**Foldable mini camera quadcopter**

**Who and why**
- Firms give it to customers as a printed gift. The owner carries it in a pocket, flies it indoors and watches the picture on a phone.

**Targets**
- Volume: 200,000 a year.
- Folded: within 70 x 60 x 35 mm.
- Ready to fly, rotors turning: within 115 x 100 x 35 mm.
- Mass: 30 g at most, ready to fly.
- Supply: 3.7 V nominal, 13.7 W on average at full throttle.
- Flight: 0.08 h (4.8 minutes) on a charge.
- Thrust: at least 1.3 times the weight at half charge.
- Live picture from a fixed, forward-looking camera, 20 frames a second or better.
- A blocked rotor stops the motors within 0.5 s.
- Opens and folds by finger, without tools, and stays open in flight.
- Survives a brief 10 N finger push on any rotor support, past its flying position, and a 20 N hand on top while it stands on a table.
- Lights tell nose from tail.

**Must work with**
- Our 2.4 GHz handset.
- Our USB charging lead: 5 V, two-way plug at 1.25 mm pitch.
- Our logo plate: 10 x 35 mm, printed on top, on a clean light surface.

**Maker and cost**
- We mould plastic toys and assemble them by hand. Populated boards come from outside.
- The final line has screwdrivers and hand presses, but no soldering. Returns are repaired at the same benches, worn motors included.
- The tooling budget allows moving side cores in one mould only.
- Factory cost aim: 8 US dollars, without handset and lead.

**Design reasoning**

**What the pocket and the supply allow**

The supply sets the current: 13.7 W / 3.7 V = 3.7 A. Over 0.08 h that is 0.296 Ah, so I take a 300 mAh high-rate lithium polymer pouch, 7 x 18 x 31.5 mm with its protection board. It weighs 7.5 g, more than a quarter of the aircraft. The mass estimate is 25.5 g. I size the rotors for 28 g, because thin mouldings tend to end up thicker than planned.

Two handling loads matter. A 10 N push at a rotor axis 15.5 mm from its fold gives 155 N·mm at the hinge. A 20 N hand on top puts 5 N on each of four feet.

**Getting large rotors into 60 mm**

Fixed rotors side by side in a 60 mm width could be 30 mm across at most. At equal power, ideal thrust goes with diameter to the power 2/3. Against a 39 mm rotor that leaves 84%, which turns an estimated 1.5 times the weight into 1.26, under the target.

Folding only the blades keeps the 39 mm rotors. But 8 mm motor pods must then stand within 26 mm of the centreline, so the rotors reach to 6.5 mm from it and blow on the body. It also needs blade pivots that survive 30,000 rpm.

So four arms swing flat on upright pivots. Open, the rotor axes stand 62 mm apart across and 50 mm fore and aft. The swept outline is 62.1 + 39 = 101 mm by 50 + 39 = 89 mm. Arms fold through 113 degrees to lie along the hull. The two pods on one side cannot both lie home, so the second stops beside the first, 18 degrees short. With the blades laid parallel, the folded aircraft is about 63 x 54 mm.

**Driving the rotors**

Brushless motors would last longer, but each needs a three-phase controller, and the 8 dollar aim rules out four of them. I use 6 x 15 mm coreless brushed motors, each with one transistor and a diode, and press the propeller straight on the 0.8 mm shaft.

| Per rotor, estimated | Thrust | Torque | Motor allows |
|---|---|---|---|
| Hover, 23,000 rpm | 7 g | 0.32 mN·m | 0.40 continuous |
| Full throttle, 30,000 rpm | 12 g | 0.55 mN·m | 0.55 short-time |

Full throttle has no torque margin and is for climbing only. At half charge I expect 10.5 g a rotor: 42 / 28 = 1.5.

**A fold that does not depend on screw torque**

The simple hinge clamps the arm under its screw, but then its friction depends on the assembler's wrist. Here the arm turns on a 2.8 mm boss of the hull that stands 1.2 mm above the arm's root. The hinge cap seats on the boss, so the screw clamps the cap and leaves the arm free.

A 3 x 1.2 mm O-ring under the cap presses two teeth of the root into notches in the fork. In a 0.95 mm gland it is squeezed by 0.25 / 1.2 = 21%. Climbing out lifts the root 0.2 mm and raises that to 38%. I estimate 53 mN·m to fold, or 53 / 15.5 = 3.4 N at the pod. The ring is 50 Shore A; a harder one could crush the teeth.

The fork's side walls are the stops. They touch the arm no further than 3.7 mm from the pivot, so a 10 N push puts 155 / 3.7 = 42 N or more on the open stop. This is the hinge's weakest place.

**An arm that is also motor mount, leg and cable duct**

A one-piece arm would need its leads threaded through. I split it at mid-height into two ABS halves. The leads are laid in the lower half, and the upper one snaps on as lid and motor cap. The arm is symmetrical about its length, so one pair of moulds serves all four corners.

The lower half holds the can in a 6.0 mm bore with three light crush ribs, on a ledge. A post behind the brush cap takes the push when the propeller is pressed on. The beam is 4.2 mm wide and 4 mm high. If the lower half took the whole finger load, it would see 10 x 11.8 x 2.1 / 11.6 = 21 MPa at the stop's tip, about half of what ABS stands.

**One mould with side cores**

The hull spends the allowance. Its lens hole and tail openings face fore and aft, so slides form them. Its sides lean 5 degrees, so the outer cavity leaves downward.

Everything else is shaped for a straight pull:
- The arm's latch has faces leaning 3 degrees, so the mould's halves shut on each other behind its bar.
- The canopy is white ABS from a polished cavity. Its screws come up from the belly, which keeps the roof clean for the logo.
- The hinge caps come in two hands, in black ABS.
- The propellers come in two hands, in PA6, which bends where ABS would snap. Their blades are 0.55 mm thick over most of the span, so that they fill.

A dot on the clockwise propellers and on their hinge caps keeps the hands apart. The lens ring is die-cut silver PET film.

**Cell, boards and leads in a 25 mm hull**

The cell lies on foam tape between ribs and end stops. The same ribs carry the Wi-Fi board, with 0.9 mm of air over the cell for heat and swelling. Three lips of the canopy keep the board down, so it needs no screws. It compresses the picture from a bought 0.3 megapixel camera, which looks 26 degrees down through the leaning nose.

The flight board lies above, on two screws. It carries charger, gyro, 2.4 GHz radio, motor stages, lamps and switch. A current sensor detects a blocked rotor, which draws about 2.2 A; the motor plugs carry 2.5 A. The cell's plug carries 6.5 A against 3.7 A.

Each motor's two leads climb the pod's duct, run inside the beam, pass round the pivot in grooves and enter the hull, where a loop gives slack for folding. They end in plugs, because the line cannot solder.

**Building and repairing it**

1. Glue in the camera; tape in the cell; drop in the Wi-Fi board and connect the camera's flex.
2. Slide the flight board's socket and red lamp into the tail; drive two screws.
3. Press each motor into its lower arm, lay the leads, snap on the upper arm.
4. Set arms, O-rings and hinge caps; drive four pivot screws.
5. Plug in the motors and the Wi-Fi lead, then the cell.
6. Fit the canopy with two screws, then lens ring and propellers.

To change a motor, pull off its propeller, take off the canopy and one hinge cap, pull the plug and open the arm's latch.

**Check against the brief**

- Volume: not shown yet. Every moulded piece has its own mould, but each arm mould must give 4 x 200,000 = 800,000 halves a year; cavities, cycle times and assembly hours are to be worked out.
- Folded size: met, about 63 x 54 x 31 mm with the blades laid parallel.
- Open size: met, 101 x 89 x 31 mm.
- Mass: 25.5 g estimated, perhaps 28 g with the walls as drawn; to be weighed.
- Power: to be tested. I estimate 4 x 0.85 A for the motors and about 0.3 A for the rest, which is 3.7 A with no margin. The Wi-Fi board's sending peaks briefly exceed it. If the measured average does too, the controller's full-throttle setting must come down.
- Flight time: to be tested. Hover at 4 x 0.5 + 0.3 = 2.3 A gives 0.3 / 2.3 = 0.13 h on paper. Full throttle gives 0.081 h, but the motors are not rated to hold it that long.
- Thrust: 1.5 estimated, to be tested.
- Picture: the fixed camera looks forward but 26 degrees down, and the buyer must still be asked whether that will do; 25 frames a second planned, to be tested. The video chip's pins must be checked before release.
- Blocked rotor: 0.2 s planned, to be tested.
- Folding by finger and staying open in flight: to be tested. Tolerances may spread the 3.4 N from about 1.7 to 7.3 N.
- 10 N push: to be tested. I estimate that the stop bears 15 N at the pod for a moment, but only 7.7 N for long.
- 20 N on top: to be tested, hinges included.
- Lights: met, two blue at the nose and one red at the tail.
- Handset: 2.4 GHz radio fitted; the link is to be tested.
- Charging lead: ways and pitch agree, two at 1.25 mm, with the charger on board; the plug's housing and polarity must be checked against the PicoBlade socket before release.
- Logo: met; the roof is at least 18.5 mm wide over the 35 mm.
- Side cores: met, hull only.
- No soldering on the line: met; lamps, sockets and the Wi-Fi board's leads arrive soldered to the boards.
- Repair: a worn motor comes out without soldering, as above; whether the latch and the crush ribs hold a second time is to be tested.
- Cost: to be quoted; served by brushed motors, direct drive, shared arm moulds and a fixed camera.

One nuisance remains: the folded left pods cover the power switch, so it is worked with the arms open.

design.py (build123d, millimetres) builds the pieces and their assembly, and ends with product, the parts list, where each made piece names the folder of its shop programs. Its other words: bodies: what moves as one, the first standing still; joins: how the copies of a body hold; joints: a tree, each at 0 in the pose drawn; after: joints that move first; holds_by: the pair that keeps a setting, or hand, or load; flexible: thin and springy; stops: copies that meet at the end of a range; cables: drawn only; order: each copy with the way it comes from, and how far; show: about six seconds of the product at work; yearly: how many are made in a year; spec: the ratings, loads, sizes and flows of such a product; aside: pushed off its place meanwhile; drives: what moves each axis; tools: tool points with their payload; balances: it walks, flies, swims or balances. Part 1 of 2:

FILE: design.py
import functools
from math import cos, hypot, radians, sin, sqrt, tan

from build123d import *

# Folding camera quadcopter. The nose points to -y, the aircraft's left to +x.

WALL, ARM_WALL, CAP_WALL = 0.9, 1.05, 1.1  # hull and canopy; arm halves; hinge caps
DRAFT, CORE_DRAFT, SHUT_OFF = 1, 0.55, 3  # outer faces; long bores and posts; edges along which the mould's halves shut on each other
CORNER_R, RIB_ROOT_R = WALL / 2, 0.25  # inside corners between walls, at the lugs and under the tail's step too; roots of ribs
GAP, PLAY = 0.1, 0.2  # a side, between neighbouring mouldings; in all, in running and slip fits
LEAD_IN = 0.3
FAR = 80  # runs past the whole product
UP = (Align.CENTER, Align.CENTER, Align.MIN)

# Axes
PIVOT_X, PIVOT_Y = 16.7, 19.2
ARM_LENGTH = 15.5  # fold axis to rotor axis
ARM_OPEN, ARM_FOLD = 22, 113  # from abeam toward the nearer end; travel until the pod lies at the hull
ARM_BESIDE = 95  # the second arm of a side folds until its pod lies beside the first
CORNERS = {"front left": (1, -1), "front right": (-1, -1), "rear left": (1, 1), "rear right": (-1, 1)}
BLADE_POSE = {"front left": -83, "front right": -55, "rear left": -32, "rear right": 17}

# Hull
BELLY_Z = 8.1
FLOOR_Z = BELLY_Z + WALL
SEAM_Z, SEAM_R = 21, 205  # the rim is an arc, highest amidships
SEAM_DROOP_Y, SEAM_NOSE = -24, (-33, 17.4)  # it drops faster at the nose
HULL_HALF, HULL_R, HULL_LEAN = 12.4, 200, 5  # half width at the rim, radius in plan, lean of the sides
HULL_EDGE_R = 0.6
NOSE_Y, NOSE_LEAN = -25.1, 26  # foot of the nose face
TAIL_Y, TAIL_LEAN = 21.6, 17  # foot of the lower tail face
STEP_Y, STEP_Z, STEP_LEAN = 26.8, 16, 26  # foot of the overhanging upper tail face
PORT_W, PORT_Y = 6.8, 29  # two upright cheeks guard the charging socket
LENS_Z, LENS_HOLE, LENS_FLARE = 13.5, 2.6, NOSE_LEAN + 1  # the opening flares, so that its slide draws straight ahead
LENS_RING_D, LENS_RING_BORE, LENS_RING_T = 11, 6.8, 0.1
POST_X, POST_Y = 5.6, 18.7  # one diagonal carries the board's screws, the other the canopy's
POST_D, POST_CORE = 3, 1.6
WELL_D, WELL_BORE, WELL_TOP = 4.7, 3, 1  # tubes for the screws from the belly
TIE_ANGLE, TIE_Z = 34, 19.4  # a rib from each post to the wall carries the lug's moment
VENT_L, VENT_W, VENT_PITCH, VENT_Y = 3, 1, 2, (-19.6, 18)  # belly vents
SWITCH_Y, SWITCH_NOTCH, SWITCH_SILL, SWITCH_BEVEL = 0, 6, 19.2, 0.8  # left side, where the folded pods leave the lever room
RIBS, RIB_T = [(1, -6.5), (1, 6.5), (-1, 0), (-1, -10)], 0.8  # side and y of the ribs that cradle the cell and carry the Wi-Fi board
BAY_PLAY, STOP_Z, KEY_X = 0.25, 14.6, 10.1  # round the cell; top of its end stops; each rib goes on upward as a key for the board

# Canopy: y, then half width and height of the crease, and height of the crown
CANOPY_ROWS = [(-34, 7.4, 20.2, 21), (-26, 8.5, 24.3, 25.4), (-17, 9.3, 27, 28.2), (-8.5, 9.8, 28.2, 29.4), (0, 9.9, 28.5, 29.7),
               (8.5, 9.8, 28.2, 29.4), (17, 9.3, 27.1, 28.3), (25, 8.6, 25.1, 26.2), (33, 7.7, 22, 22.7)]
CANOPY_ARCH_R = 65  # mean radius of the roof, fore and aft
CANOPY_BULGE = 0.045  # of each flank, as a share of its width
CREASE_R = 1  # inside, between roof and flank
EYE = [(6.8, -26.4), (9.3, -26.2), (8.9, -22.9), (7.9, -22.9)]  # light window, in plan
CANOPY_CORE_Z = 26.4  # the screw bosses are cored up to the roof, so that it shows no sink
LIPS, LIP_X = RIBS[:3], 9.1  # lips over three of the ribs locate the canopy in the hull and hold the Wi-Fi board on its keys

# Hinge lug and cap, about the rear left pivot
LUG_R, LUG_ANGLE, LUG_FLARE, LUG_REACH = 4.3, 29, 9, 13
LUG_Z, LUG_EDGE_R = 15.1, 1.7
CAP_Z, CAP_SLOPE, CAP_EDGE_R, CAP_INNER_X = 23.9, 2.5, 2.9, 9.3
CAP_BORE, CAP_SEAT_Z = 3.3, 22.7  # counterbore for the screw's head
DOT_D, DOT_H, CAP_DOT_AT, BLADE_DOT_AT = 1.2, 0.15, 4.3, 5  # clockwise corners and propellers bear a dot, the others none
FORK_R, FORK_GAP = 3.25, 0.3  # room for the arm's root; above and below its beam
STOP_BEVELS = (60, 20)  # in plan, at the tips of the open and the folded stop; they lean back by SHUT_OFF
BOSS_D, BOSS_Z, BOSS_FOOT = 2.8, 22.2, 0.5  # the cap seats on the boss, so the screw cannot clamp the arm; the screw runs through its conical foot
THROAT_Y, THROAT_X, THROAT_WALL_X = 15.4, PIVOT_X - 1.7, 12.1  # pocket that cores the lug, outside the hull's wall
NOTCH_Y, NOTCH_Z = 18.7, 17.5  # way for the motor leads through that wall
PEG_AT, PEG_D, PEG_L = (12.8, 13.6), 1.2, 1.5  # clocks the cap
# Detent: an O-ring under the cap presses two teeth of the root into notches of the fork's floor, and the open arm against its stop.
# To fold, the teeth climb a hump, which squeezes the ring further. Past the hump they run in grooves, and the ring's friction holds the arm.
ORING_BORE, ORING_CORD, GLAND_H, GLAND_D = 3, 1.2, 0.95, 6
ORING_SHORE = 50  # a soft ring, so that the hump does not crush the teeth
TOOTH_H, TOOTH_LAND, TOOTH_FLANK, TOOTH_FROM, TOOTH_TO, HUMP_ANGLE = 0.2, 0.5, 25, 2.1, 3, 40

# Arm, along +x from the pivot
ARM_W, ARM_Z0, ARM_SEAM, ARM_Z1 = 4.2, 17, 19, 21
ARM_EDGE_R, DUCT_BLEND_R = 0.3, 0.5
ROOT_R, ROOT_ROOM_R, ROOT_BACK = 3.1, 2.55, -0.25  # the root is open behind the pivot
CHANNEL_W, ROOF_Z = ARM_W - 2 * ARM_WALL, ARM_Z1 - 1.25
SLEEVE_D, SLEEVE_BACK, GROOVE_Z = 3.9, 2.45, 18.4  # a sleeve keeps the leads off the boss: one lies in a groove on each side of it, and the upper half is their lid
DOWEL_W, DOWEL_H, DOWEL_TAPER = 1.1, 0.7, 15  # a snug wedge on the sleeve's back lines the halves up, and keeps the latch's bar drawn under its barb
POD_D, POD_Z0, POD_Z1 = 8, 7, 24.1
POD_EDGE_R, POD_HOLE = 0.3, 4.9
RING_D, RING_Z = 7, 5.6
HEEL_D, HEEL_Z, HEEL_R = 5.8, 2.9, 1.3
FOOT_D, FOOT_R = 2.6, 0.7
DUCT_W, DUCT_REACH, DUCT_R, DUCT_FOOT_R = 3.7, 5.1, 0.6, 3.2
LATCH_W, LATCH_RIB, LATCH_REACH, LATCH_Z0, LATCH_Z1, LATCH_BAR = 3.9, 1.05, 5.22, 15.6, 23.2, 1.05
LATCH_T, LATCH_ROOT_Z, LATCH_ROOT_R = 1.1, 21.1, 0.3  # the ribs taper from this root and stand free of the pod for 4.45, so that they bend by 2.1% at most as the latch shuts
LATCH_R = POD_D / 2 + (ARM_SEAM - LATCH_Z0 - LATCH_BAR) * tan(radians(SHUT_OFF))  # the bar's hooking edge
BARB_W, BARB_R, BARB_Z = 1.6, LATCH_R + 0.3, LATCH_Z0 + LATCH_BAR + GAP  # the motor can centres the halves, so the bar hooks by 0.3

# Coreless motor 6 x 15
MOTOR_D, MOTOR_L, MOTOR_NOSE, SHAFT_D, SHAFT_OUT = 6, 15, 2.2, 0.8, 4.5
CEILING_Z = POD_Z1 - ARM_WALL
MOTOR_Z = CEILING_Z - 0.15  # front face; a long can still lets the halves close
MOTOR_BORE, LEDGE_D = 6, 4.9  # the ledge backs the can's rim
BRUSH_CAP_IN, CAP_POST_D = 0.4, 1.5  # the brush cap lies inside the rim; a post over the foot backs it against a push on the shaft
CRUSH_D, CRUSH_R, CRUSH_L = 5.94, 0.3, 7.5  # three straight ribs grip the can lightly and keep it from turning

# Propeller: radius, chord, blade angle, height of mid-chord, thickness
BLADE_T = 0.55
BLADE_ROWS = [(0.8, 2.6, 42, 28.2, 1), (2.5, 3.5, 36, 28.2, 0.7), (5, 4.8, 29, 28.25, 0.6), (8, 5.8, 23, 28.3, BLADE_T), (11, 6.2, 20, 28.45, BLADE_T),
              (13.7, 5.9, 18, 28.55, BLADE_T), (16, 5, 17, 28.65, BLADE_T), (17.8, 3.7, 16, 28.75, BLADE_T), (18.9, 2.3, 16, 28.85, 0.5), (19.5, 0.8, 16, 28.9, 0.35)]
BLADE_EDGE, BLADE_CAMBER = 0.22, 0.04
BLADE_FULLNESS = {-1: 0, -0.85: 0.5, -0.65: 0.85, -0.35: 1, 0: 1, 0.4: 1, 0.7: 0.92, 0.88: 0.62, 1: 0}  # along the chord: a tapered trailing edge and a round nose
HUB_D, HUB_Z0, HUB_Z1, HUB_BAND = 3.1, 24.1, 31, (26.8, 29.6)
HUB_FOOT_D, HUB_FOOT_Z = 2.7, 25.3
HUB_BORE, HUB_FLATS, HUB_FLOOR_Z = 0.85, 0.7, MOTOR_Z + SHAFT_OUT  # the shaft crushes three flats, and stops on the floor

# Thread-forming screws 1.4 x 6, and 1.4 x 7 in the pivots
SCREW_D, SCREW_L, PIVOT_SCREW_L, SCREW_HEAD_D, SCREW_HEAD_H = 1.4, 6, 7, 2.7, 1.16
PILOT_D, CLEAR_D, TIP_ROOM = 1.15, 1.6, 0.7

# Cell 701830 on its tape, between ribs and end stops
CELL_T, CELL_W, CELL_L, CELL_END_L, CELL_END_T, CELL_FRONT = 7, 18, 27, 4.5, 3.6, -15.75
TAPE_SIZE, TAPE_T = (14, 20), 0.3
CELL_Z = FLOOR_Z + TAPE_T
CELL_LEAD_L, CELL_PAD_X = 40, {1: 5.4, -1: 0.6}  # plus and minus leave the top of the protection board

# Wi-Fi board on the hull's ribs; 0.9 of air under it keeps its heat off the cell and lets the cell swell
WIFI_W, WIFI_FRONT, WIFI_REAR, BOARD_T, BOARD_R = 16, -15.3, 10, 0.8, 1
WIFI_EAR_X, WIFI_EARS = 10.65, [(1, -8.3, WIFI_REAR), (-1, -11.8, 1.8)]  # side, from y, to y
WIFI_Z = CELL_Z + CELL_T + 0.9
WIFI_TOP = WIFI_Z + BOARD_T
FLEX_SOCKET_Y, FLEX_SOCKET, FLEX_ENTRY = -12.9, (6.9, 4.2, 0.9), 1.6  # Molex 502250; length of the flex inside it
WIFI_LEAD_X, AERIAL_AT, WIRE_HOLE = -9.5, (9.05, 7.55), 0.5

# Flight board
BOARD_Z = 20.7
BOARD_TOP = BOARD_Z + BOARD_T
BOARD_HALF, BOARD_FRONT, BOARD_REAR = 8.7, -22.8, 26.3
BOARD_WAIST = (7.5, 15.4, 19.4)  # half width, from y, to y: the motor leads come up here
BOARD_TONGUE = (3.4, 21.2)  # half width, from y: carries the charging socket
BOARD_BROW = 9.1  # half width ahead of the waist: carries the blue lamps
BOARD_TAB = (11.2, 4.8)  # to x, half length: carries the switch
BOARD_HOLE = 1.7
PLUG_PITCH, PLUG_L, PLUG_H = 1.2, 4.5, 1.55  # Molex Pico-EZmate
SOCKET_AHEAD = 0.27  # middle of a socket's body from its footprint's origin
MOTOR_SOCKET_X, MOTOR_SOCKET_Y = 5.4, 11.7
WIFI_SOCKET_AT = (-5, -5.07)
CELL_SOCKET_AT, CELL_SOCKET, CELL_PITCH, PLUG_PROUD = (-2.9, 3.82), (7.95, 7.6, 2), 2, 0.2  # Molex Pico-Lock 2.0
CELL_SOCKET_AHEAD = 0.37
CHARGE_SOCKET, CHARGE_PITCH, CHARGE_PINS, CHARGE_HOLE = (4.25, 5.5, 3.4), 1.25, 4.45, 0.5  # Molex PicoBlade; mouth to solder pins
SWITCH_X, SWITCH, SWITCH_LEVER, SWITCH_TRAVEL = 9, (2.6, 6.7, 1.4), (2.5, 1.3, 0.8), 1.5  # the lever stands 0.8 proud of the hull
SWITCH_BODY_X, SWITCH_PEGS, SWITCH_PEG_HOLE = 0.33, 3, 0.9  # MSK12C02: body's middle from the footprint's origin; pitch of its pegs
CONTACT_D, PLUG_GRIP = 0.5, 0.01

# Camera and lamps
CAMERA_W, CAMERA_DEEP, BARREL_D, BARREL_L, LENS_D = 6, 4.2, 5, 1.3, 1.7  # depths from the nose face
FLEX_W, FLEX_T = 5.4, 0.2  # 17 ways at 0.3 pitch, as thick as its socket takes
FLEX_R, FLEX_DIP = 1.2, (-19.6, 12.6)  # it hangs in a loop, so that its tail draws back from the socket
TAIL_LAMP_D, TAIL_LAMP_Z, TAIL_LAMP_TIP, TAIL_LAMP_L, TAIL_LAMP_PINS = 3, 12.4, 24.6, 4.6, 18.8
EYE_LAMP_D, EYE_LAMP_AT, EYE_LAMP_L, EYE_LAMP_BASE, EYE_LAMP_PINS = 1.8, (6.8, -26.6, 22.6), 3, (3.3, 2.4, 1.4), -21.6
LEG_W, LEG_PITCH, LEG_HOLE = 0.5, 2.54, 0.9  # square legs


def slope(degrees):
    return tan(radians(degrees))


def polar(radius, degrees):
    return Vector(radius * cos(radians(degrees)), radius * sin(radians(degrees)))


def row(count, pitch):
    return [(k - (count - 1) / 2) * pitch for k in range(count)]


def level(z):
    return Plane.XY.offset(z)


def seam_z(y):
    return SEAM_Z - SEAM_R + sqrt(SEAM_R**2 - y**2)


def hull_half(y, z):
    return sqrt((HULL_R - (SEAM_Z - z) * slope(HULL_LEAN)) ** 2 - y**2) - HULL_R + HULL_HALF


def at_corners(shape):
    """The rear left shape at all four corners."""
    pair = [shape, shape.mirror(Plane.YZ)]
    return pair + [s.rotate(Axis.Z, 180) for s in pair]


def turned(points):
    """A solid of revolution about z from its (radius, z) outline."""
    return Solid.revolve(Face(Wire.make_polygon([(r, 0, z) for r, z in points])), 360, Axis.Z).rotate(Axis.Z, 180)


def drafted(sketch, height, angle):
    """The sketch drawn up or down by height; its sides close in by angle."""
    prisms = []
    for face in sketch.faces():
        prism = Solid.extrude(face, (0, 0, height))
        sides = [f for f in prism.faces() if abs(f.normal_at().Z) < 0.5]
        prisms.append(prism.draft(sides, Plane(face.center(), z_dir=(0, 0, height)), angle))
    return Part(prisms)


def pilot_hole(mouth_z, end_z):
    """Cored hole with a lead-in, for a thread-forming screw."""
    step = LEAD_IN if end_z > mouth_z else -LEAD_IN
    return turned([(0, mouth_z), (SCREW_D / 2, mouth_z), (PILOT_D / 2, mouth_z + step), (PILOT_D / 2 - abs(end_z - mouth_z) * slope(CORE_DRAFT), end_z), (0, end_z)])


PIVOT = Vector(PIVOT_X, PIVOT_Y)
BOARD_POSTS = [(-POST_X, -POST_Y), (POST_X, POST_Y)]
CANOPY_POSTS = [(POST_X, -POST_Y), (-POST_X, POST_Y)]
# Origin on the lens's axis in the nose face; z points into the hull, y down the face.
NOSE = Plane((0, NOSE_Y - (LENS_Z - BELLY_Z) * slope(NOSE_LEAN), LENS_Z), x_dir=(1, 0, 0), z_dir=(0, cos(radians(NOSE_LEAN)), sin(radians(NOSE_LEAN))))


# ---------------------------------------------------------------- outer bodies

@functools.cache
def under_seam():
    """All that lies below the seam of hull and canopy."""
    with BuildPart() as below:
        with BuildSketch(Plane.YZ):
            with BuildLine():
                rim = ThreePointArc((FAR, seam_z(FAR)), (0, SEAM_Z), (SEAM_DROOP_Y, seam_z(SEAM_DROOP_Y)))
                TangentArc(rim @ 1, SEAM_NOSE, tangent=rim % 1)
                Polyline(SEAM_NOSE, (-FAR, SEAM_NOSE[1]), (-FAR, -FAR), (FAR, -FAR), rim @ 0)
            make_face()
        extrude(amount=FAR, both=True)
    return below.part


@functools.cache
def between_ends(inset=0.0, half=PIVOT_X):
    """The side view: belly, nose face and stepped tail face, moved in by inset."""
    top = 50
    with BuildPart() as side:
        with BuildSketch(Plane.YZ):
            Polygon((NOSE_Y, BELLY_Z), (TAIL_Y, BELLY_Z), (TAIL_Y + (STEP_Z - BELLY_Z) * slope(TAIL_LEAN), STEP_Z), (STEP_Y, STEP_Z),
                    (STEP_Y + (top - STEP_Z) * slope(STEP_LEAN), top), (NOSE_Y - (top - BELLY_Z) * slope(NOSE_LEAN), top), align=None)
            if inset:
                offset(amount=-inset, kind=Kind.INTERSECTION)
        extrude(amount=half, both=True)
    return side.part


@functools.cache
def hull_body(inset=0.0):
    """The boat shape: two leaning arcs between the end faces."""
    top = 30
    with BuildPart() as boat:
        add(between_ends(inset))
        for side in (1, -1):
            with Locations(Location((side * (HULL_HALF - HULL_R), 0, 0), (0, 0, 90))):
                Cone(HULL_R - inset - SEAM_Z * slope(HULL_LEAN), HULL_R - inset + (top - SEAM_Z) * slope(HULL_LEAN), top, align=UP, mode=Mode.INTERSECT)
        if inset:
            fillet([e for e in boat.edges() if e.bounding_box().min.Z < SEAM_Z], CORNER_R)
        else:
            fillet([e for e in boat.edges() if e.bounding_box().min.Z < BELLY_Z + GAP], HULL_EDGE_R)
            fillet(boat.edges().filter_by(Axis.X).filter_by_position(Axis.Z, STEP_Z, STEP_Z).sort_by(Axis.Y)[0], CORNER_R)
    return boat.part


@functools.cache
def canopy_body(inset=0.0):
    """The arch, lofted through its rows; it runs past both ends and below the seam."""
    with BuildPart() as arch:
        for y, half, crease_z, crown_z in CANOPY_ROWS:
            roof = inset * hypot(1, y / CANOPY_ARCH_R)
            rim, crease = Vector(hull_half(y, seam_z(y)), seam_z(y)), Vector(half, crease_z)
            flank = crease - rim
            out = Vector(flank.Y, -flank.X).normalized()
            middle = rim + flank / 2 + out * (CANOPY_BULGE * flank.length - inset)
            skirt = rim - flank.normalized() * 1.5 - out * (6 * CANOPY_BULGE + inset)
            crease -= Vector((inset - roof * out.Y) / out.X, roof)
            with BuildSketch(Plane.XZ.offset(-y)):
                with BuildLine():
                    ThreePointArc(crease, (0, crown_z - roof), (-crease.X, crease.Y))
                    for side in (1, -1):
                        ThreePointArc(*[(side * p.X, p.Y) for p in (skirt, middle, crease)])
                    Line(skirt, (-skirt.X, skirt.Y))
                make_face()
        loft()
        if inset >= WALL:
            fillet(arch.edges().sort_by(Axis.Z)[-2:], CREASE_R + WALL - inset)
    return arch.part


def lug_outline(z, grow=0.0):
    """A wedge with a round tip."""
    ends = [polar(LUG_R + grow, LUG_ANGLE + s * (90 - LUG_FLARE)) for s in (-1, 1)]
    roots = [end - polar(LUG_REACH, LUG_ANGLE - s * LUG_FLARE) for s, end in zip((-1, 1), ends)]
    tip = Edge.make_three_point_arc(ends[0], polar(LUG_R + grow, LUG_ANGLE), ends[1])
    return Face(Wire([tip, *Wire.make_polygon([ends[1], roots[1], roots[0], ends[0]], close=False).edges()])).moved(Pos(PIVOT_X, PIVOT_Y, z))


@functools.cache
def lug_body():
    with BuildPart() as lug:
        add(drafted(lug_outline(SEAM_Z), LUG_Z - SEAM_Z, DRAFT))
        fillet([e for e in lug.edges().group_by(Axis.Z)[0] if e.center().X > CAP_INNER_X], LUG_EDGE_R)
        split(bisect_by=Plane.YZ.offset(CAP_INNER_X))
    return lug.part


@functools.cache
def cap_body(grow=0.0):
    lean = polar(sin(radians(CAP_SLOPE)), LUG_ANGLE) + Vector(0, 0, cos(radians(CAP_SLOPE)))
    with BuildPart() as cap:
        add(drafted(lug_outline(ARM_SEAM, grow), 8, CORE_DRAFT))
        split(bisect_by=Plane((PIVOT_X, PIVOT_Y, CAP_Z + grow), z_dir=lean), keep=Keep.BOTTOM)
        fillet([e for e in cap.faces().sort_by(Axis.Z)[-1].edges() if e.center().X > CAP_INNER_X], CAP_EDGE_R + grow)
        split(bisect_by=Plane((CAP_INNER_X - abs(grow), 0, SEAM_Z), z_dir=(1, 0, -slope(DRAFT))))
    return cap.part


@functools.cache
def fork_window():
    """What the arm sweeps: its two straight sides are the open stop and the folded stop."""
    middle = ARM_OPEN - ARM_FOLD / 2
    apex = PIVOT - polar(ARM_W / 2 / sin(radians(ARM_FOLD / 2)), middle)
    with BuildSketch() as window:
        Polygon(apex, apex + polar(11, ARM_OPEN - ARM_FOLD), apex + polar(14, middle), apex + polar(11, ARM_OPEN), align=None)
        with Locations(PIVOT):
            Circle(FORK_R)
    return window.sketch


@functools.cache
def throat():
    """The inside of a lug, from the fork to the hull."""
    with BuildSketch() as passage:
        add(lug_outline(0, -CAP_WALL - GAP))
        with Locations((THROAT_X, THROAT_Y)):
            Rectangle(THROAT_X - BOARD_HALF, LUG_REACH, align=(Align.MAX, Align.MIN), mode=Mode.INTERSECT)
    return passage.sketch


def fork_mouth():
    """The room before the fork. Its two leaning sides bevel the tips of the stops."""
    floor, folded = ARM_Z0 - FORK_GAP, ARM_OPEN - ARM_FOLD
    with BuildSketch() as sweep:
        add(fork_window())
        add(lug_outline(0, (floor - SEAM_Z) * slope(DRAFT)), mode=Mode.INTERSECT)
    tips = [Vector(sweep.vertices().sort_by(Axis(PIVOT, polar(1, way)))[-1]) for way in (ARM_OPEN + 45, folded)]
    (open_in, open_out), (folded_in, folded_out) = ([tip + polar(step, way) for step in (-1.5, 2)] for tip, way in zip(tips, (ARM_OPEN + STOP_BEVELS[0], folded - STOP_BEVELS[1])))
    with BuildSketch(level(floor)) as plan:
        Polygon(PIVOT, folded_in, folded_out, PIVOT + polar(2 * LUG_R, ARM_OPEN - ARM_FOLD / 2), PIVOT + polar(2 * LUG_R, ARM_OPEN), open_out, open_in, align=None)
    return drafted(plan.sketch, 8, -SHUT_OFF)


@functools.cache
def fork_room():
    """What is taken out of a lug from above."""
    with BuildPart() as room:
        with BuildSketch(level(ARM_Z0 - FORK_GAP), mode=Mode.PRIVATE) as plan:
            add(throat())
            split(bisect_by=Plane.YZ.offset(THROAT_WALL_X))
            add(fork_window())
            fillet(plan.vertices(), CORNER_R + GAP)
        add(drafted(plan.sketch, 8, -CORE_DRAFT))
        fillet(room.faces().sort_by(Axis.Z)[0].edges(), RIB_ROOT_R)  # stays under the arm and clear of its teeth
        add(drafted(lug_outline(LUG_Z, LEAD_IN), 10, -DRAFT), mode=Mode.INTERSECT)
        add(fork_mouth())
        with BuildSketch(level(NOTCH_Z), mode=Mode.PRIVATE) as plan:
            add(throat())
            split(bisect_by=Plane.XZ.offset(-NOTCH_Y), keep=Keep.BOTTOM)
        notch = drafted(plan.sketch, 7, -CORE_DRAFT)
        add(notch.fillet(RIB_ROOT_R, notch.edges().group_by(Axis.Z)[0].sort_by(SortBy.LENGTH)[-2:]))
    return room.part


def tooth_section(depth, radius):
    """Across a detent tooth that points along +x, or across its notch, from the root's underside down by depth."""
    top = TOOTH_LAND / 2 + TOOTH_H / slope(TOOTH_FLANK)
    tip = top - depth / slope(TOOTH_FLANK)
    return Face(Wire.make_polygon([(radius, -top, ARM_Z0), (radius, -tip, ARM_Z0 - depth), (radius, tip, ARM_Z0 - depth), (radius, top, ARM_Z0)]))


@functools.cache
def detent_seat():
    """The face that the root turns on: for each tooth a notch at the open stop, a hump, and a groove for the rest of the fold."""
    floor, reach, ends = ARM_Z0 - FORK_GAP, 2 * FORK_R, (-HUMP_ANGLE, -ARM_FOLD - 3)
    notch = Solid.extrude(tooth_section(FORK_GAP, -reach), (2 * reach, 0, 0))
    with BuildPart() as seat:
        with Locations((0, 0, floor)):
            Cone(ROOT_R, ROOT_R - GAP / 2, FORK_GAP, align=UP)
        add([notch.rotate(Axis.Z, angle) for angle in (0, *ends)], mode=Mode.SUBTRACT)
        with BuildSketch(level(floor)):
            for way in (reach, -reach):
                Polygon((0, 0), *[polar(way, angle) for angle in ends[::-1]], align=None)
        extrude(amount=FORK_GAP, mode=Mode.SUBTRACT)
    return seat.part.moved(Location(PIVOT, ARM_OPEN))


def pivot_boss():
    r, floor = BOSS_D / 2, ARM_Z0 - FORK_GAP
    return turned([(0, floor), (r + BOSS_FOOT + GAP / 2, floor), (r + BOSS_FOOT, ARM_Z0), (r, ARM_Z0 + BOSS_FOOT), (r - GAP / 2, BOSS_Z - LEAD_IN), (r - 0.25, BOSS_Z), (0, BOSS_Z)])


def lens_opening():
    return Solid.make_cone(LENS_HOLE / 2 + (WALL + GAP) * slope(LENS_FLARE), LENS_HOLE / 2 - GAP * slope(LENS_FLARE), WALL + 2 * GAP, NOSE.offset(-GAP))


def tail_openings(start, end):
    """The socket's window, from y = start to end, and the red lamp's hole, from inside the lower tail wall to the same end."""
    width, _, height = CHARGE_SOCKET
    window = Solid.make_box(width + 2 * GAP, end - start, height + 2 * GAP, Plane((-width / 2 - GAP, start, BOARD_Z - height - GAP)))
    return window, Solid.make_cylinder(TAIL_LAMP_D / 2 + GAP, end - TAIL_Y + WALL, Plane((0, TAIL_Y - WALL, TAIL_LAMP_Z), z_dir=(0, 1, 0)))


def eye_windows():
    window = drafted(Face(Wire.make_polygon([(x, y, SEAM_Z) for x, y in EYE])), 6, -DRAFT)
    return [window, window.mirror(Plane.YZ)]


# ---------------------------------------------------------------- mouldings

@functools.cache
def end_walls():
    """Nose and tail rise above the seam and close the canopy's ends."""
    with BuildPart() as walls:
        add(canopy_body(WALL + GAP))
        add(between_ends(), mode=Mode.INTERSECT)
        add([between_ends(WALL), under_seam()], mode=Mode.SUBTRACT)
    return walls.part


@functools.cache
def camera_pocket():
    """Two cheeks and a shelf on the inside of the nose."""
    def side(depth, down):
        point = NOSE.from_local_coords((0, down, depth))
        return point.Y, point.Z

    back, foot = side(CAMERA_DEEP - LEAD_IN, CAMERA_W / 2), (NOSE_Y + WALL / 2, BELLY_Z + WALL / 2)
    with BuildPart() as pocket:
        with BuildSketch(level(foot[1]), mode=Mode.PRIVATE) as plan:
            with Locations([(s * (CAMERA_W + WALL + 3 * GAP) / 2, back[0]) for s in (1, -1)]):
                Rectangle(WALL, 8, align=(Align.CENTER, Align.MAX))
        add(drafted(plan.sketch, 8, CORE_DRAFT))
        with BuildSketch(level(foot[1]), mode=Mode.PRIVATE) as plan:
            with Locations((0, back[0])):
                Rectangle(WALL, 8, align=(Align.CENTER, Align.MAX))
        shelf = drafted(plan.sketch, 8, CORE_DRAFT)
        add(shelf.split(Plane(NOSE.from_local_coords((0, CAMERA_W / 2, 0)), z_dir=NOSE.y_dir)))
        split(bisect_by=NOSE.offset(WALL / 2))
        split(bisect_by=Plane(NOSE.from_local_coords((0, -CAMERA_W / 4, 0)), z_dir=NOSE.y_dir))
    return pocket.part


def hull_inside(y, z):
    return hull_half(y, z) - WALL


def rib(start, end, top):
    """Along +x from the hull's floor up, with a lead-in at its start."""
    foot = FLOOR_Z - WALL / 2
    with BuildPart() as blade:
        with BuildSketch(level(foot), mode=Mode.PRIVATE) as plan:
            with Locations((start, 0)):
                Rectangle(end - start, RIB_T + 2 * (WIFI_Z - foot) * slope(CORE_DRAFT), align=(Align.MIN, Align.CENTER))
        add(drafted(plan.sketch, top - foot, CORE_DRAFT))
        chamfer(blade.edges().group_by(Axis.Z)[-1].sort_by(Axis.X)[0], LEAD_IN)
    return blade.part


def tied_post(x, y):
    """A post, and the rib that ties it to the wall."""
    r = (POST_D if (x, y) in BOARD_POSTS else WELL_D) / 2
    with BuildPart() as post:
        with Locations((POST_X, POST_Y)):
            add(turned([(0, BELLY_Z), (r + (BOARD_Z - BELLY_Z) * slope(CORE_DRAFT), BELLY_Z), (r, BOARD_Z), (0, BOARD_Z)]))
        with BuildSketch(level(TIE_Z), mode=Mode.PRIVATE) as plan:
            with Locations(Location((POST_X, POST_Y), TIE_ANGLE)):
                Rectangle(POST_X + POST_D, WALL - GAP, align=(Align.MIN, Align.CENTER))
        add(drafted(plan.sketch, BELLY_Z - TIE_Z, -CORE_DRAFT))
    return next(p for p in at_corners(post.part) if p.is_inside((x, y, TIE_Z)))


@functools.cache
def hull_room():
    """The inside of the hull, round the camera's pocket, the posts, and the cell's side ribs and end stops. The ribs' tops are the Wi-Fi board's seats.."""
    sides = [Location((0, y), 90 - 90 * side) for side, y in RIBS]
    with BuildPart() as room:
        add(hull_body(WALL))
        add([camera_pocket(), *[place * rib(CELL_W / 2 + BAY_PLAY, HULL_HALF, WIFI_Z) for place in sides]], mode=Mode.SUBTRACT)
        fillet(room.edges(Select.NEW), RIB_ROOT_R)
        add([tied_post(x, y) for x, y in BOARD_POSTS + CANOPY_POSTS], mode=Mode.SUBTRACT)
        with Locations(sides):
            add(rib(KEY_X, HULL_HALF, WIFI_TOP - GAP / 2).split(level(WIFI_Z)), mode=Mode.SUBTRACT)
        with Locations([Location((x, 0), 90 if y > 0 else -90) for x, y in BOARD_POSTS + CANOPY_POSTS]):
            add(rib(BAY_PLAY - CELL_FRONT, POST_Y - POST_D / 2 + LEAD_IN, STOP_Z), mode=Mode.SUBTRACT)
    return room.part


@functools.cache
def switch_notch():
    """Open toward the canopy, and bevelled outside for a fingertip."""
    outside = hull_half(SWITCH_Y, SWITCH_SILL) + LEAD_IN
    with BuildPart() as notch:
        for x, grow in ((outside - 2 * WALL, 0), (outside - SWITCH_BEVEL, 0), (outside, SWITCH_BEVEL)):
            with BuildSketch(Plane.YZ.offset(x)):
                with Locations((SWITCH_Y, SEAM_Z + 1)):
                    Rectangle(SWITCH_NOTCH + 2 * grow, SEAM_Z + 1 - SWITCH_SILL + grow, align=(Align.CENTER, Align.MAX))
        loft(ruled=True)
    return notch.part


@functools.cache
def make_hull():
    spread = (BOARD_Z - FLOOR_Z) * slope(CORE_DRAFT)
    with BuildPart() as hull:
        add(hull_body())
        add(at_corners(lug_body()))
        fillet(hull.edges(Select.NEW), CORNER_R)
        add(under_seam(), mode=Mode.INTERSECT)
        with Locations((0, 0, TIE_Z)), GridLocations(2 * POST_X, 2 * POST_Y, 2, 2):  # the posts rise past the seam
            Cylinder(WELL_D / 2 + LEAD_IN, SEAM_Z - TIE_Z, align=UP)
        add(hull_room(), mode=Mode.SUBTRACT)
        add(end_walls())
        # forks
        add(at_corners(fork_room()), mode=Mode.SUBTRACT)
        add(at_corners(detent_seat()))
        with GridLocations(2 * PIVOT_X, 2 * PIVOT_Y, 2, 2):
            add(pivot_boss())
            add(pilot_hole(BOSS_Z, LUG_Z), mode=Mode.SUBTRACT)
        with GridLocations(2 * PEG_AT[0], 2 * PEG_AT[1], 2, 2):
            add(turned([(0, ARM_Z0), ((PEG_D + PLAY) / 2, ARM_Z0), ((PEG_D + PLAY + GAP) / 2, ARM_Z1 - 1), (PEG_D / 2 + GAP + LEAD_IN, ARM_Z1), (0, ARM_Z1)]), mode=Mode.SUBTRACT)
        # cheeks and window for the charging socket
        with BuildSketch(level(BOARD_Z + GAP), mode=Mode.PRIVATE) as plan:
            with Locations((0, PORT_Y + GAP)):
                Rectangle(PORT_W, 2.6, align=(Align.CENTER, Align.MAX))
        boss = drafted(plan.sketch, -CHARGE_SOCKET[2] - 2 * GAP, DRAFT)
        add(boss - between_ends(WALL / 2))
        add(tail_openings(STEP_Y - WALL, PORT_Y + 1), mode=Mode.SUBTRACT)
        # nose
        add(lens_opening(), mode=Mode.SUBTRACT)
        # posts, cored from the belly
        with Locations(BOARD_POSTS):
            tip = BOARD_TOP - SCREW_L - TIP_ROOM
            add([pilot_hole(BOARD_Z, tip), turned([(0, BELLY_Z), (POST_CORE / 2, BELLY_Z), (POST_CORE / 2 - GAP, tip - WALL), (0, tip - WALL)])], mode=Mode.SUBTRACT)
        with Locations(CANOPY_POSTS):
            seat = BOARD_Z - WELL_TOP
            add(turned([(0, BELLY_Z), (WELL_BORE / 2 + spread, BELLY_Z), (WELL_BORE / 2, seat), (CLEAR_D / 2, seat), (CLEAR_D / 2, BOARD_Z), (0, BOARD_Z)]), mode=Mode.SUBTRACT)
        # vents, and the notch for the switch's lever
        with BuildSketch(level(BELLY_Z)):
            with Locations([(0, y) for y in VENT_Y]), GridLocations(VENT_PITCH, 0, 3, 1):
                SlotOverall(VENT_L, VENT_W, rotation=90)
        extrude(amount=WALL, mode=Mode.SUBTRACT)
        add(switch_notch(), mode=Mode.SUBTRACT)
    return hull.part


def lips(reach):
    """From the Wi-Fi board up past the roof; reach(y) is the x of their outer ends."""
    with BuildSketch(level(WIFI_TOP + GAP)) as plan:
        for side, y in LIPS:
            with Locations(Location((side * LIP_X, y), 90 - 90 * side)):
                RectangleRounded(reach(y) - LIP_X, RIB_T, RIB_ROOT_R, align=(Align.MIN, Align.CENTER))
    return drafted(plan.sketch, HUB_Z1 - WIFI_TOP, -CORE_DRAFT)


@functools.cache
def lip_feet():
    """The lips go on below the seam, inside the hull's wall."""
    with BuildPart() as feet:
        add(lips(lambda y: hull_inside(y, WIFI_TOP) - GAP))
        add(under_seam(), mode=Mode.INTERSECT)
    return feet.part


@functools.cache
def canopy_room():
    """The inside of the canopy, round its screw bosses and locating lips."""
    with BuildPart() as room:
        add(canopy_body(WALL))
        add(lips(lambda y: HULL_HALF), mode=Mode.SUBTRACT)
        fillet([e for e in room.edges(Select.NEW) if e.center().Z > SEAM_Z], RIB_ROOT_R)
        with Locations(CANOPY_POSTS):
            add(turned([(0, BOARD_TOP), (POST_D / 2, BOARD_TOP), (POST_D / 2 + (HUB_Z1 - BOARD_TOP) * slope(CORE_DRAFT), HUB_Z1), (0, HUB_Z1)]), mode=Mode.SUBTRACT)
        fillet(room.edges(Select.NEW), CORNER_R)
        add([Pos(x, y) * pilot_hole(BOARD_TOP, CANOPY_CORE_Z) & canopy_body(WALL) for x, y in CANOPY_POSTS])
    return room.part


@functools.cache
def make_canopy():
    with BuildPart() as canopy:
        add(canopy_body())
        add([canopy_room(), under_seam()], mode=Mode.SUBTRACT)
        add(between_ends(), mode=Mode.INTERSECT)
        add(at_corners(cap_body(GAP)), mode=Mode.SUBTRACT)
        add(eye_windows(), mode=Mode.SUBTRACT)
        add(lip_feet())
    return canopy.part


@functools.cache
def cap_room():
    """The hollow under a hinge cap, open toward the hull."""
    with BuildPart() as room:
        with BuildSketch(level(ARM_SEAM), mode=Mode.PRIVATE) as plan:
            add(throat())
            with Locations((PEG_AT[0] - PEG_D, 0)):
                Rectangle(LUG_R, PIVOT_Y, align=(Align.MAX, Align.MIN))
        add(drafted(plan.sketch, 6, CORE_DRAFT))
        add(cap_body(-CAP_WALL), mode=Mode.INTERSECT)
        roof = ARM_Z1 + FORK_GAP
        with Locations((PIVOT_X, PIVOT_Y, roof)):  # boss round the gland
            Cone(GLAND_D / 2 + WALL, GLAND_D / 2 + WALL + GAP, 4, align=UP, mode=Mode.SUBTRACT)
        add(drafted(Pos(0, 0, roof) * fork_window(), -3, -CORE_DRAFT))
    return room.part


@functools.cache
def make_hinge_cap_a():
    """Rear left and front right."""
    with BuildPart() as cap:
        add(cap_body())
        add([under_seam(), cap_room()], mode=Mode.SUBTRACT)
        with Locations(PIVOT):  # gland, conical seat on the boss, and counterbore
            gland, seat = ARM_Z1 + GLAND_H, BOSS_D / 2 - 0.23
            add(turned([(0, ARM_Z1), (GLAND_D / 2 + GAP, ARM_Z1), (GLAND_D / 2, gland), (seat + 0.17, gland), (seat, BOSS_Z), (CLEAR_D / 2, BOSS_Z), (CLEAR_D / 2, CAP_SEAT_Z),
                        (CAP_BORE / 2 - GAP / 2, CAP_SEAT_Z), (CAP_BORE / 2, CAP_Z + 1), (0, CAP_Z + 1)]), mode=Mode.SUBTRACT)
        with Locations(PEG_AT):
            foot = seam_z(PEG_AT[1]) - PEG_L
            add(turned([(0, foot), (PEG_D / 2 - 0.2, foot), (PEG_D / 2 - 0.02, foot + LEAD_IN), (PEG_D / 2, ARM_Z1), (0, ARM_Z1)]))
    return cap.part


def make_hinge_cap_b():
    """Front left and rear right, marked with a dot."""
    with BuildPart() as cap:
        add(make_hinge_cap_a())
        with Locations(PIVOT - polar(CAP_DOT_AT, LUG_ANGLE) + Vector(0, 0, CAP_Z + CAP_DOT_AT * slope(CAP_SLOPE) - DOT_H)):
            Cone(DOT_D / 2 - GAP, DOT_D / 2 + GAP, 3 * DOT_H, align=UP, mode=Mode.SUBTRACT)
        mirror(about=Plane.YZ, mode=Mode.REPLACE)
    return cap.part


def duct_foot(inset):
    """Rounds the foot of the cable duct off toward the leg."""
    with BuildPart() as keep:
        with BuildSketch(Plane.XZ):
            with Locations((ARM_LENGTH - DUCT_REACH + inset, RING_Z + inset)):
                RectangleRounded(ARM_LENGTH, POD_Z1, DUCT_FOOT_R - inset, align=Align.MIN)
            with Locations((-ARM_LENGTH, RING_Z + DUCT_FOOT_R + GAP)):
                Rectangle(3 * ARM_LENGTH, POD_Z1, align=Align.MIN)
        extrude(amount=POD_D, both=True)
    return keep.part


def arm_half(beam_z, duct_z):
    """Root, beam and cable duct of one half, from the seam up or down."""
    way = 1 if beam_z > ARM_SEAM else -1
    with BuildPart() as half:
        with BuildSketch(level(ARM_SEAM), mode=Mode.PRIVATE) as plan:
            with Locations((ARM_LENGTH - DUCT_REACH, 0)):
                RectangleRounded(DUCT_REACH - 1, DUCT_W, DUCT_R, align=(Align.MIN, Align.CENTER))
        add(drafted(plan.sketch, duct_z - ARM_SEAM, CORE_DRAFT))
        if way > 0:
            fillet(half.edges().group_by(Axis.Z)[-1], POD_EDGE_R)
        else:
            add(duct_foot(0), mode=Mode.INTERSECT)
        with BuildSketch(level(ARM_SEAM), mode=Mode.PRIVATE) as plan:
            Rectangle(ARM_LENGTH, ARM_W, align=(Align.MIN, Align.CENTER))
        beam = drafted(plan.sketch, beam_z - ARM_SEAM, DRAFT)
        add(beam.fillet(ARM_EDGE_R, beam.edges().filter_by(Axis.X).filter_by_position(Axis.Z, beam_z, beam_z)))
        if way > 0:
            fillet(half.edges().filter_by(Axis.Y).filter_by_position(Axis.Z, beam_z, beam_z).filter_by_position(Axis.X, ROOT_R, ARM_LENGTH - POD_D / 2), DUCT_BLEND_R)
        with BuildSketch(level(ARM_SEAM), mode=Mode.PRIVATE) as plan:
            Circle(ROOT_R)
        add(drafted(plan.sketch, beam_z - ARM_SEAM, DRAFT))
    return half.part


def arm_room(floor_z, duct_z):
    """The way of the motor leads in one half: up the duct, along the beam, round the sleeve and out at the back."""
    lower = floor_z < ARM_SEAM
    with BuildPart() as room:
        if lower:
            with BuildSketch(level(ARM_SEAM), mode=Mode.PRIVATE) as plan:
                Circle(ROOT_ROOM_R)
                Polygon(polar(ROOT_ROOM_R, -38), (ROOT_R + GAP, -CHANNEL_W / 2), (ROOT_R + GAP, CHANNEL_W / 2), polar(ROOT_ROOM_R, 38), align=None)
            add(drafted(plan.sketch, GROOVE_Z - ARM_SEAM, DRAFT))
        with BuildSketch(level(ARM_SEAM), mode=Mode.PRIVATE) as sleeve:
            Circle(SLEEVE_D / 2 if lower else SLEEVE_BACK)
            with Locations((BOSS_D / 2 - SLEEVE_BACK, 0)):
                Circle(BOSS_D / 2)
        with BuildSketch(level(ARM_SEAM), mode=Mode.PRIVATE) as plan:
            with Locations((ROOT_R, 0)):
                Rectangle(ARM_LENGTH - DUCT_REACH + 1.5 * ARM_WALL - ROOT_R, CHANNEL_W, align=(Align.MIN, Align.CENTER))
            with Locations((ROOT_BACK, 0)):
                Rectangle(2 * ROOT_R, 3 * ROOT_R, align=(Align.MAX, Align.CENTER))
        add(drafted(plan.sketch, floor_z - ARM_SEAM, DRAFT))
        add(drafted(sleeve.sketch, floor_z - ARM_SEAM, -DRAFT), mode=Mode.SUBTRACT)
        with BuildSketch(level(ARM_SEAM), mode=Mode.PRIVATE) as plan:
            with Locations((ARM_LENGTH - DUCT_REACH + ARM_WALL, 0)):
                Rectangle(DUCT_REACH - ARM_WALL - CAP_POST_D, DUCT_W - 2 * ARM_WALL, align=(Align.MIN, Align.CENTER))
        add(drafted(plan.sketch, duct_z - ARM_SEAM, CORE_DRAFT) & duct_foot(ARM_WALL))
    return room.part


def dowel(height, reach):
    """Narrowest toward the back."""
    front = -BOSS_D / 4
    with BuildSketch(level(ARM_SEAM)) as plan:
        side = [(x, DOWEL_W / 2 + (x + SLEEVE_BACK) * slope(DOWEL_TAPER)) for x in (-reach, front)]
        Polygon(*[(x, -y) for x, y in side], *side[::-1], align=None)
    return drafted(plan.sketch, height, DRAFT)


def pivot_bore():
    r = (BOSS_D + PLAY) / 2
    return turned([(0, ARM_Z0), (r + BOSS_FOOT, ARM_Z0), (r, ARM_Z0 + BOSS_FOOT), (r, ARM_Z1), (0, ARM_Z1)])


@functools.cache
def motor_seat():
    """Bore, crush ribs and ledge for the can, room for the leads' turn, and the cored heel with its post under the brush cap."""
    ledge, sump, heel = MOTOR_Z - MOTOR_L, RING_Z + ARM_WALL, HEEL_D / 2 - ARM_WALL
    floor, cap = HEEL_Z + ARM_WALL, ledge + BRUSH_CAP_IN
    mouth = MOTOR_BORE / 2 + (ARM_SEAM - ledge) * slope(CORE_DRAFT)
    with BuildPart() as seat:
        with Locations((ARM_LENGTH, 0)):
            add(turned([(0, ARM_SEAM), (mouth + 0.1, ARM_SEAM), (mouth, ARM_SEAM - LEAD_IN), (MOTOR_BORE / 2, ledge), (LEDGE_D / 2, ledge),
                        (LEDGE_D / 2 - GAP, sump), (heel, sump), (heel - GAP, HEEL_Z + 1.6), (heel - 0.7, floor),
                        (CAP_POST_D / 2 + (cap - floor) * slope(CORE_DRAFT), floor), (CAP_POST_D / 2, cap), (0, cap)]))
            with PolarLocations(CRUSH_D / 2 + CRUSH_R, 3):
                add(turned([(0, ledge), (CRUSH_R, ledge), (CRUSH_R, ledge + CRUSH_L), (GAP / 2, ledge + CRUSH_L + 1), (0, ledge + CRUSH_L + 1)]), mode=Mode.SUBTRACT)
    return seat.part

@functools.cache
def make_lower_arm():
    lean = slope(CORE_DRAFT)
    steps = [(POD_D, ARM_SEAM, POD_Z0, 0.35), (RING_D, POD_Z0, RING_Z, 0.35), (HEEL_D, RING_Z, HEEL_Z, HEEL_R), (FOOT_D, HEEL_Z, 0, FOOT_R)]
    with BuildPart() as arm:
        for d, top, bottom, radius in steps:
            with Locations((ARM_LENGTH, 0, bottom)):
                Cone(d / 2 - (top - bottom) * lean, d / 2, top - bottom, align=UP)
            fillet(arm.edges().sort_by(Axis.Z)[0], radius)
        add(arm_half(ARM_Z0, RING_Z))
        with BuildPart(Pos(ARM_LENGTH, 0, 0)):  # barb for the upper half's latch
            add(turned([(0, BARB_Z), (BARB_R, BARB_Z), (BARB_R - 0.01, BARB_Z + 0.4), (POD_D / 2 - 0.2, ARM_SEAM), (0, ARM_SEAM)]))
            Box(POD_D, BARB_W, ARM_SEAM, align=(Align.MIN, Align.CENTER, Align.MIN), mode=Mode.INTERSECT)
        add([arm_room(ARM_Z0 + ARM_WALL, RING_Z + ARM_WALL), motor_seat()], mode=Mode.SUBTRACT)
        add(dowel(DOWEL_H, SLEEVE_BACK - 2 * GAP))
        tooth = Solid.extrude(tooth_section(TOOTH_H, TOOTH_FROM), (TOOTH_TO - TOOTH_FROM, 0, 0))
        with PolarLocations(0, 2):
            add(tooth)
        add(pivot_bore(), mode=Mode.SUBTRACT)
    return arm.part


def upper_pod():
    return Solid.make_cone(POD_D / 2, POD_D / 2 - (POD_Z1 - ARM_SEAM) * slope(CORE_DRAFT), POD_Z1 - ARM_SEAM, Plane((ARM_LENGTH, 0, ARM_SEAM)))


@functools.cache
def latch_room():
    """The room behind the latch's bar, with its lead-in, and a slit between the pod and each rib. All its sides lean by SHUT_OFF."""
    with BuildPart() as room:
        with BuildSketch(level(LATCH_ROOT_Z), mode=Mode.PRIVATE) as plan:
            with Locations((ARM_LENGTH + LATCH_REACH - LATCH_T, 0)), GridLocations(0, LATCH_W - LATCH_RIB, 1, 2):
                Rectangle(1.2, LATCH_RIB + GAP, align=(Align.MAX, Align.CENTER))
        add(drafted(plan.sketch, LATCH_Z0 - LATCH_ROOT_Z, -SHUT_OFF))
        fillet(room.edges().group_by(Axis.Z)[-1].group_by(Axis.X)[-1], LATCH_ROOT_R)
        with Locations((ARM_LENGTH, 0)):
            lip = LATCH_R + (LATCH_BAR - 0.4) * slope(SHUT_OFF)
            add(turned([(0, LATCH_Z0), (lip + 0.2, LATCH_Z0), (lip, LATCH_Z0 + 0.4), (POD_D / 2, ARM_SEAM), (0, ARM_SEAM)]))
        add(upper_pod(), mode=Mode.SUBTRACT)
    return room.part


@functools.cache
def latch_loop():
    """Two springy ribs and a bar that hooks under the lower half's barb."""
    with BuildPart() as loop:
        with BuildSketch(level(LATCH_Z0), mode=Mode.PRIVATE) as plan:
            with Locations((ARM_LENGTH + LATCH_REACH + GAP / 4, 0)):
                RectangleRounded(2.5, LATCH_W, PLAY, align=(Align.MAX, Align.CENTER))
        add(drafted(plan.sketch, LATCH_Z1 - LATCH_Z0, CORE_DRAFT))
        with BuildSketch(Plane.XZ):
            Polygon((ARM_LENGTH + LATCH_REACH, LATCH_ROOT_Z + GAP), (ARM_LENGTH + LATCH_REACH, POD_Z1), (ARM_LENGTH + MOTOR_D / 2, POD_Z1), (ARM_LENGTH + MOTOR_BORE / 2 + 0.4, LATCH_Z1), align=None)
        extrude(amount=LATCH_W, both=True, mode=Mode.SUBTRACT)
        with Locations((ARM_LENGTH, 0, LATCH_Z0 + LATCH_BAR)):
            Box(2 * POD_D, LATCH_W - 2 * LATCH_RIB, POD_Z1, align=UP, mode=Mode.SUBTRACT)
        add(latch_room(), mode=Mode.SUBTRACT)
    return loop.part


@functools.cache
def make_upper_arm():
    with BuildPart() as arm:
        add(upper_pod())
        fillet(arm.edges().sort_by(Axis.Z)[-1], POD_EDGE_R)
        add([arm_half(ARM_Z1, POD_Z1), latch_loop()])
        add(arm_room(ROOF_Z, CEILING_Z), mode=Mode.SUBTRACT)
        add([dowel(ROOF_Z - ARM_SEAM, ROOT_R), pivot_bore()], mode=Mode.SUBTRACT)
        with Locations((ARM_LENGTH, 0)):
            r = MOTOR_BORE / 2
            add(turned([(0, ARM_SEAM), (r + 0.15, ARM_SEAM), (r + 0.04, ARM_SEAM + LEAD_IN), (r, CEILING_Z), (POD_HOLE / 2, CEILING_Z), (POD_HOLE / 2 + GAP, POD_Z1), (0, POD_Z1)]), mode=Mode.SUBTRACT)
    return arm.part


def on_camber(row, hand, along):
    """A point of a blade section's middle line, from -1 at the trailing edge to 1 at the leading; hand 1 turns anticlockwise seen from above."""
    radius, chord, angle, z, _ = row
    step = polar(along * chord / 2, angle)
    return Vector(radius, hand * step.X, z + step.Y + BLADE_CAMBER * chord * (1 - along**2))


def blade_section(row, hand):
    _, _, angle, _, thickness = row
    lift = {along: Vector(0, 0, (BLADE_EDGE + share * (thickness - BLADE_EDGE)) / 2 / cos(radians(angle))) for along, share in BLADE_FULLNESS.items()}
    back, face = ([on_camber(row, hand, along) + step * side for along, step in lift.items()] for side in (1, -1))
    spacing = [(along + 1) / 2 for along in lift]
    return Face(Wire([Edge.make_spline(back, parameters=spacing), Edge.make_line(back[-1], face[-1]), Edge.make_spline(face, parameters=spacing), Edge.make_line(face[0], back[0])]))


def propeller(hand):
    with BuildPart() as prop:
        with BuildSketch(Plane.YZ):
            with BuildLine():
                Polyline((0, HUB_Z1), (0, HUB_Z0 + 0.7), (HUB_BORE / 2 + 0.2, HUB_Z0), (HUB_FOOT_D / 2, HUB_Z0), (HUB_D / 2 - 0.03, HUB_FOOT_Z), (HUB_D / 2, HUB_BAND[0]), (HUB_D / 2, HUB_BAND[1]))
                dome = HUB_Z1 - HUB_BAND[1]
                RadiusArc((HUB_D / 2, HUB_BAND[1]), (HUB_D / 2 - dome, HUB_Z1), -dome)
                Line((HUB_D / 2 - dome, HUB_Z1), (0, HUB_Z1))
            make_face()
        revolve(axis=Axis.Z)
        blade = loft([blade_section(row, hand) for row in BLADE_ROWS])
        add(blade.rotate(Axis.Z, 180))
        with BuildSketch(level(HUB_FLOOR_Z)):
            Circle(HUB_BORE / 2)
            RegularPolygon(HUB_FLATS / 2, 3, major_radius=False, mode=Mode.INTERSECT)
        extrude(amount=HUB_Z0 - HUB_FLOOR_Z, mode=Mode.SUBTRACT)
    return prop.part


def make_propeller_a():
    """Anticlockwise: front right and rear left."""
    return propeller(1)


def make_propeller_b():
    """Clockwise: front left and rear right. A raised dot on each blade matches the dot on their hinge caps."""
    _, _, angle, _, thickness = section = next(r for r in BLADE_ROWS if r[0] == BLADE_DOT_AT)
    dot = Solid.make_cone(DOT_D / 2 + 0.2, DOT_D / 2 - 0.1, thickness / 2 + DOT_H, Plane(on_camber(section, -1, 0), z_dir=(0, sin(radians(angle)), cos(radians(angle)))))
    with BuildPart() as prop:
        add(propeller(-1))
        add([dot, dot.rotate(Axis.Z, 180)])
    return prop.part


# ---------------------------------------------------------------- cut pieces and boards

def make_lens_ring():
    with BuildPart() as ring:
        with BuildSketch():
            Circle(LENS_RING_D / 2)
            Circle(LENS_RING_BORE / 2, mode=Mode.SUBTRACT)
        extrude(amount=LENS_RING_T)
    return ring.part


def make_cell_tape():
    with BuildPart() as tape:
        with BuildSketch():
            RectangleRounded(*TAPE_SIZE, BOARD_R)
        extrude(amount=TAPE_T)
    return tape.part


def flight_outline():
    waist, waist_from, waist_to = BOARD_WAIST
    side = [(BOARD_BROW, BOARD_FRONT), (BOARD_BROW, -waist_to), (waist, -waist_to), (waist, -waist_from), (BOARD_HALF, -waist_from), (BOARD_HALF, waist_from),
            (waist, waist_from), (waist, BOARD_TONGUE[1]), BOARD_TONGUE, (BOARD_TONGUE[0], BOARD_REAR)]
    with BuildSketch() as outline:
        Polygon(*side, *[(-x, y) for x, y in side[::-1]], align=None)
        with Locations((0, SWITCH_Y)):
            Rectangle(BOARD_TAB[0], 2 * BOARD_TAB[1], align=(Align.MIN, Align.CENTER))
        fillet(outline.vertices(), BOARD_R / 2)
    return outline.sketch


CHARGE_PIN_AT = [(s * CHARGE_PITCH / 2, PORT_Y - CHARGE_PINS) for s in (1, -1)]
TAIL_PIN_AT = [(s * LEG_PITCH / 2, TAIL_LAMP_PINS) for s in (1, -1)]
EYE_PIN_AT = [(s * EYE_LAMP_AT[0] + x, EYE_LAMP_PINS) for s in (1, -1) for x in row(2, LEG_PITCH)]
SWITCH_PEG_AT = [(SWITCH_X + SWITCH_BODY_X, SWITCH_Y + s * SWITCH_PEGS / 2) for s in (1, -1)]


def make_flight_board():
    with BuildPart() as board:
        extrude(flight_outline(), BOARD_T)
        for places, d in ((BOARD_POSTS + CANOPY_POSTS, BOARD_HOLE), (TAIL_PIN_AT + EYE_PIN_AT, LEG_HOLE), (CHARGE_PIN_AT, CHARGE_HOLE), (SWITCH_PEG_AT, SWITCH_PEG_HOLE)):
            with Locations(places):
                Hole(d / 2)
    return board.part


WIFI_LEAD_AT = [(WIFI_LEAD_X, WIFI_SOCKET_AT[1] + y) for y in row(4, PLUG_PITCH)]


def wifi_outline():
    """Its ears lie on the hull's ribs, and a notch at each takes the rib's key."""
    notch = RIB_T / 2 + 1.5 * GAP
    with BuildSketch() as outline:
        with Locations((0, WIFI_FRONT)):
            Rectangle(WIFI_W, WIFI_REAR - WIFI_FRONT, align=(Align.CENTER, Align.MIN))
        for side, start, end in WIFI_EARS:
            with Locations((side * WIFI_EAR_X / 2, start)):
                Rectangle(WIFI_EAR_X, end - start, align=(Align.CENTER, Align.MIN))
        fillet(outline.vertices(), BOARD_R / 2)
        with Locations([(side * (KEY_X + GAP + notch / 2), y) for side, y in RIBS]):
            Circle(notch, mode=Mode.SUBTRACT)
    return outline.sketch


def make_wifi_board():
    with BuildPart() as board:
        extrude(wifi_outline(), BOARD_T)
        with Locations(*WIFI_LEAD_AT, AERIAL_AT):
            Hole(WIRE_HOLE / 2)
    return board.part


# ---------------------------------------------------------------- bought parts

def make_screw(length=SCREW_L):
    with BuildPart() as screw:
        Cylinder(SCREW_HEAD_D / 2, SCREW_HEAD_H, align=UP)
        fillet(screw.edges().sort_by(Axis.Z)[-1], 0.5)
        add(turned([(0, 0), (SCREW_D / 2, 0), (SCREW_D / 2, 1.1 - length), (0.15, -length), (0, -length)]))
        with BuildSketch(Plane.XZ):  # cross recess
            Polygon((-0.9, SCREW_HEAD_H), (-0.3, 0.3), (0.3, 0.3), (0.9, SCREW_HEAD_H), align=None)
        blade = extrude(amount=0.2, both=True, mode=Mode.SUBTRACT)
        add(blade.rotate(Axis.Z, 90), mode=Mode.SUBTRACT)
    return screw.part


def make_pivot_screw():
    return make_screw(PIVOT_SCREW_L)


def make_oring():
    with BuildPart() as ring:
        Torus((ORING_BORE + ORING_CORD) / 2, ORING_CORD / 2)
    return ring.part


def make_motor_can():
    with BuildPart() as can:
        with Locations((0, 0, -MOTOR_L)):
            Cylinder(MOTOR_D / 2, MOTOR_L, align=UP)
            fillet(can.edges().group_by(Axis.Z)[-1], 0.4)
            Cylinder(MOTOR_D / 2 - 0.5, BRUSH_CAP_IN, align=UP, mode=Mode.SUBTRACT)
        Cylinder(MOTOR_NOSE / 2, 0.5, align=UP)  # front bearing
        with PolarLocations(MOTOR_D * 0.3, 3, 90):
            Hole(0.35, 0.6)
        with Locations((0, 0, 0.5)):
            Hole(SHAFT_D / 2 + 0.03, MOTOR_L - 1.5)
    return can.part


def make_motor_shaft():
    with BuildPart() as shaft:
        with Locations((0, 0, 3 - MOTOR_L)):
            Cylinder(SHAFT_D / 2, SHAFT_OUT + MOTOR_L - 3, align=UP)
        chamfer(shaft.edges().group_by(Axis.Z)[-1], 0.1)
    return shaft.part


def make_cell():
    with BuildPart() as cell:
        Box(CELL_W, CELL_L, CELL_T, align=(Align.CENTER, Align.MIN, Align.MIN))
        fillet(cell.edges().filter_by(Axis.Y), 0.3 * CELL_T)
        fillet(cell.faces().sort_by(Axis.Y)[0].edges(), 0.7)
    return cell.part


def make_cell_protection():
    with BuildPart() as end:
        with Locations((0, CELL_L, CELL_T / 2)):
            Box(CELL_W - 1.5, CELL_END_L, CELL_END_T, align=(Align.CENTER, Align.MIN, Align.CENTER))
        fillet(end.faces().sort_by(Axis.Y)[-1].edges(), 0.5)
    return end.part


def make_camera():
    """Sensor, holder and lens barrel; z = 0 is the hull's nose face."""
    with BuildPart() as camera:
        with Locations((0, 0, WALL + BARREL_L)):
            Box(CAMERA_W, CAMERA_W, CAMERA_DEEP - WALL - BARREL_L, align=UP)
        nose = LENS_HOLE / 2 - GAP
        add(turned([(0, WALL), (LENS_D / 2, WALL), (LENS_D / 2, 0.5), (nose - 0.2, 0.3), (nose, 0.3), (nose, WALL), (BARREL_D / 2, WALL), (BARREL_D / 2, WALL + BARREL_L), (0, WALL + BARREL_L)]))
    return camera.part


def make_camera_lens():
    with BuildPart() as lens:
        with Locations((0, 0, 0.3)):
            Cylinder(LENS_D / 2, WALL - 0.3, align=UP)
        fillet(lens.edges().sort_by(Axis.Z)[0], 0.4)
    return lens.part


FLEX_Z = WIFI_TOP + FLEX_SOCKET[2] / 2
FLEX_MOUTH = FLEX_SOCKET_Y - 1.7
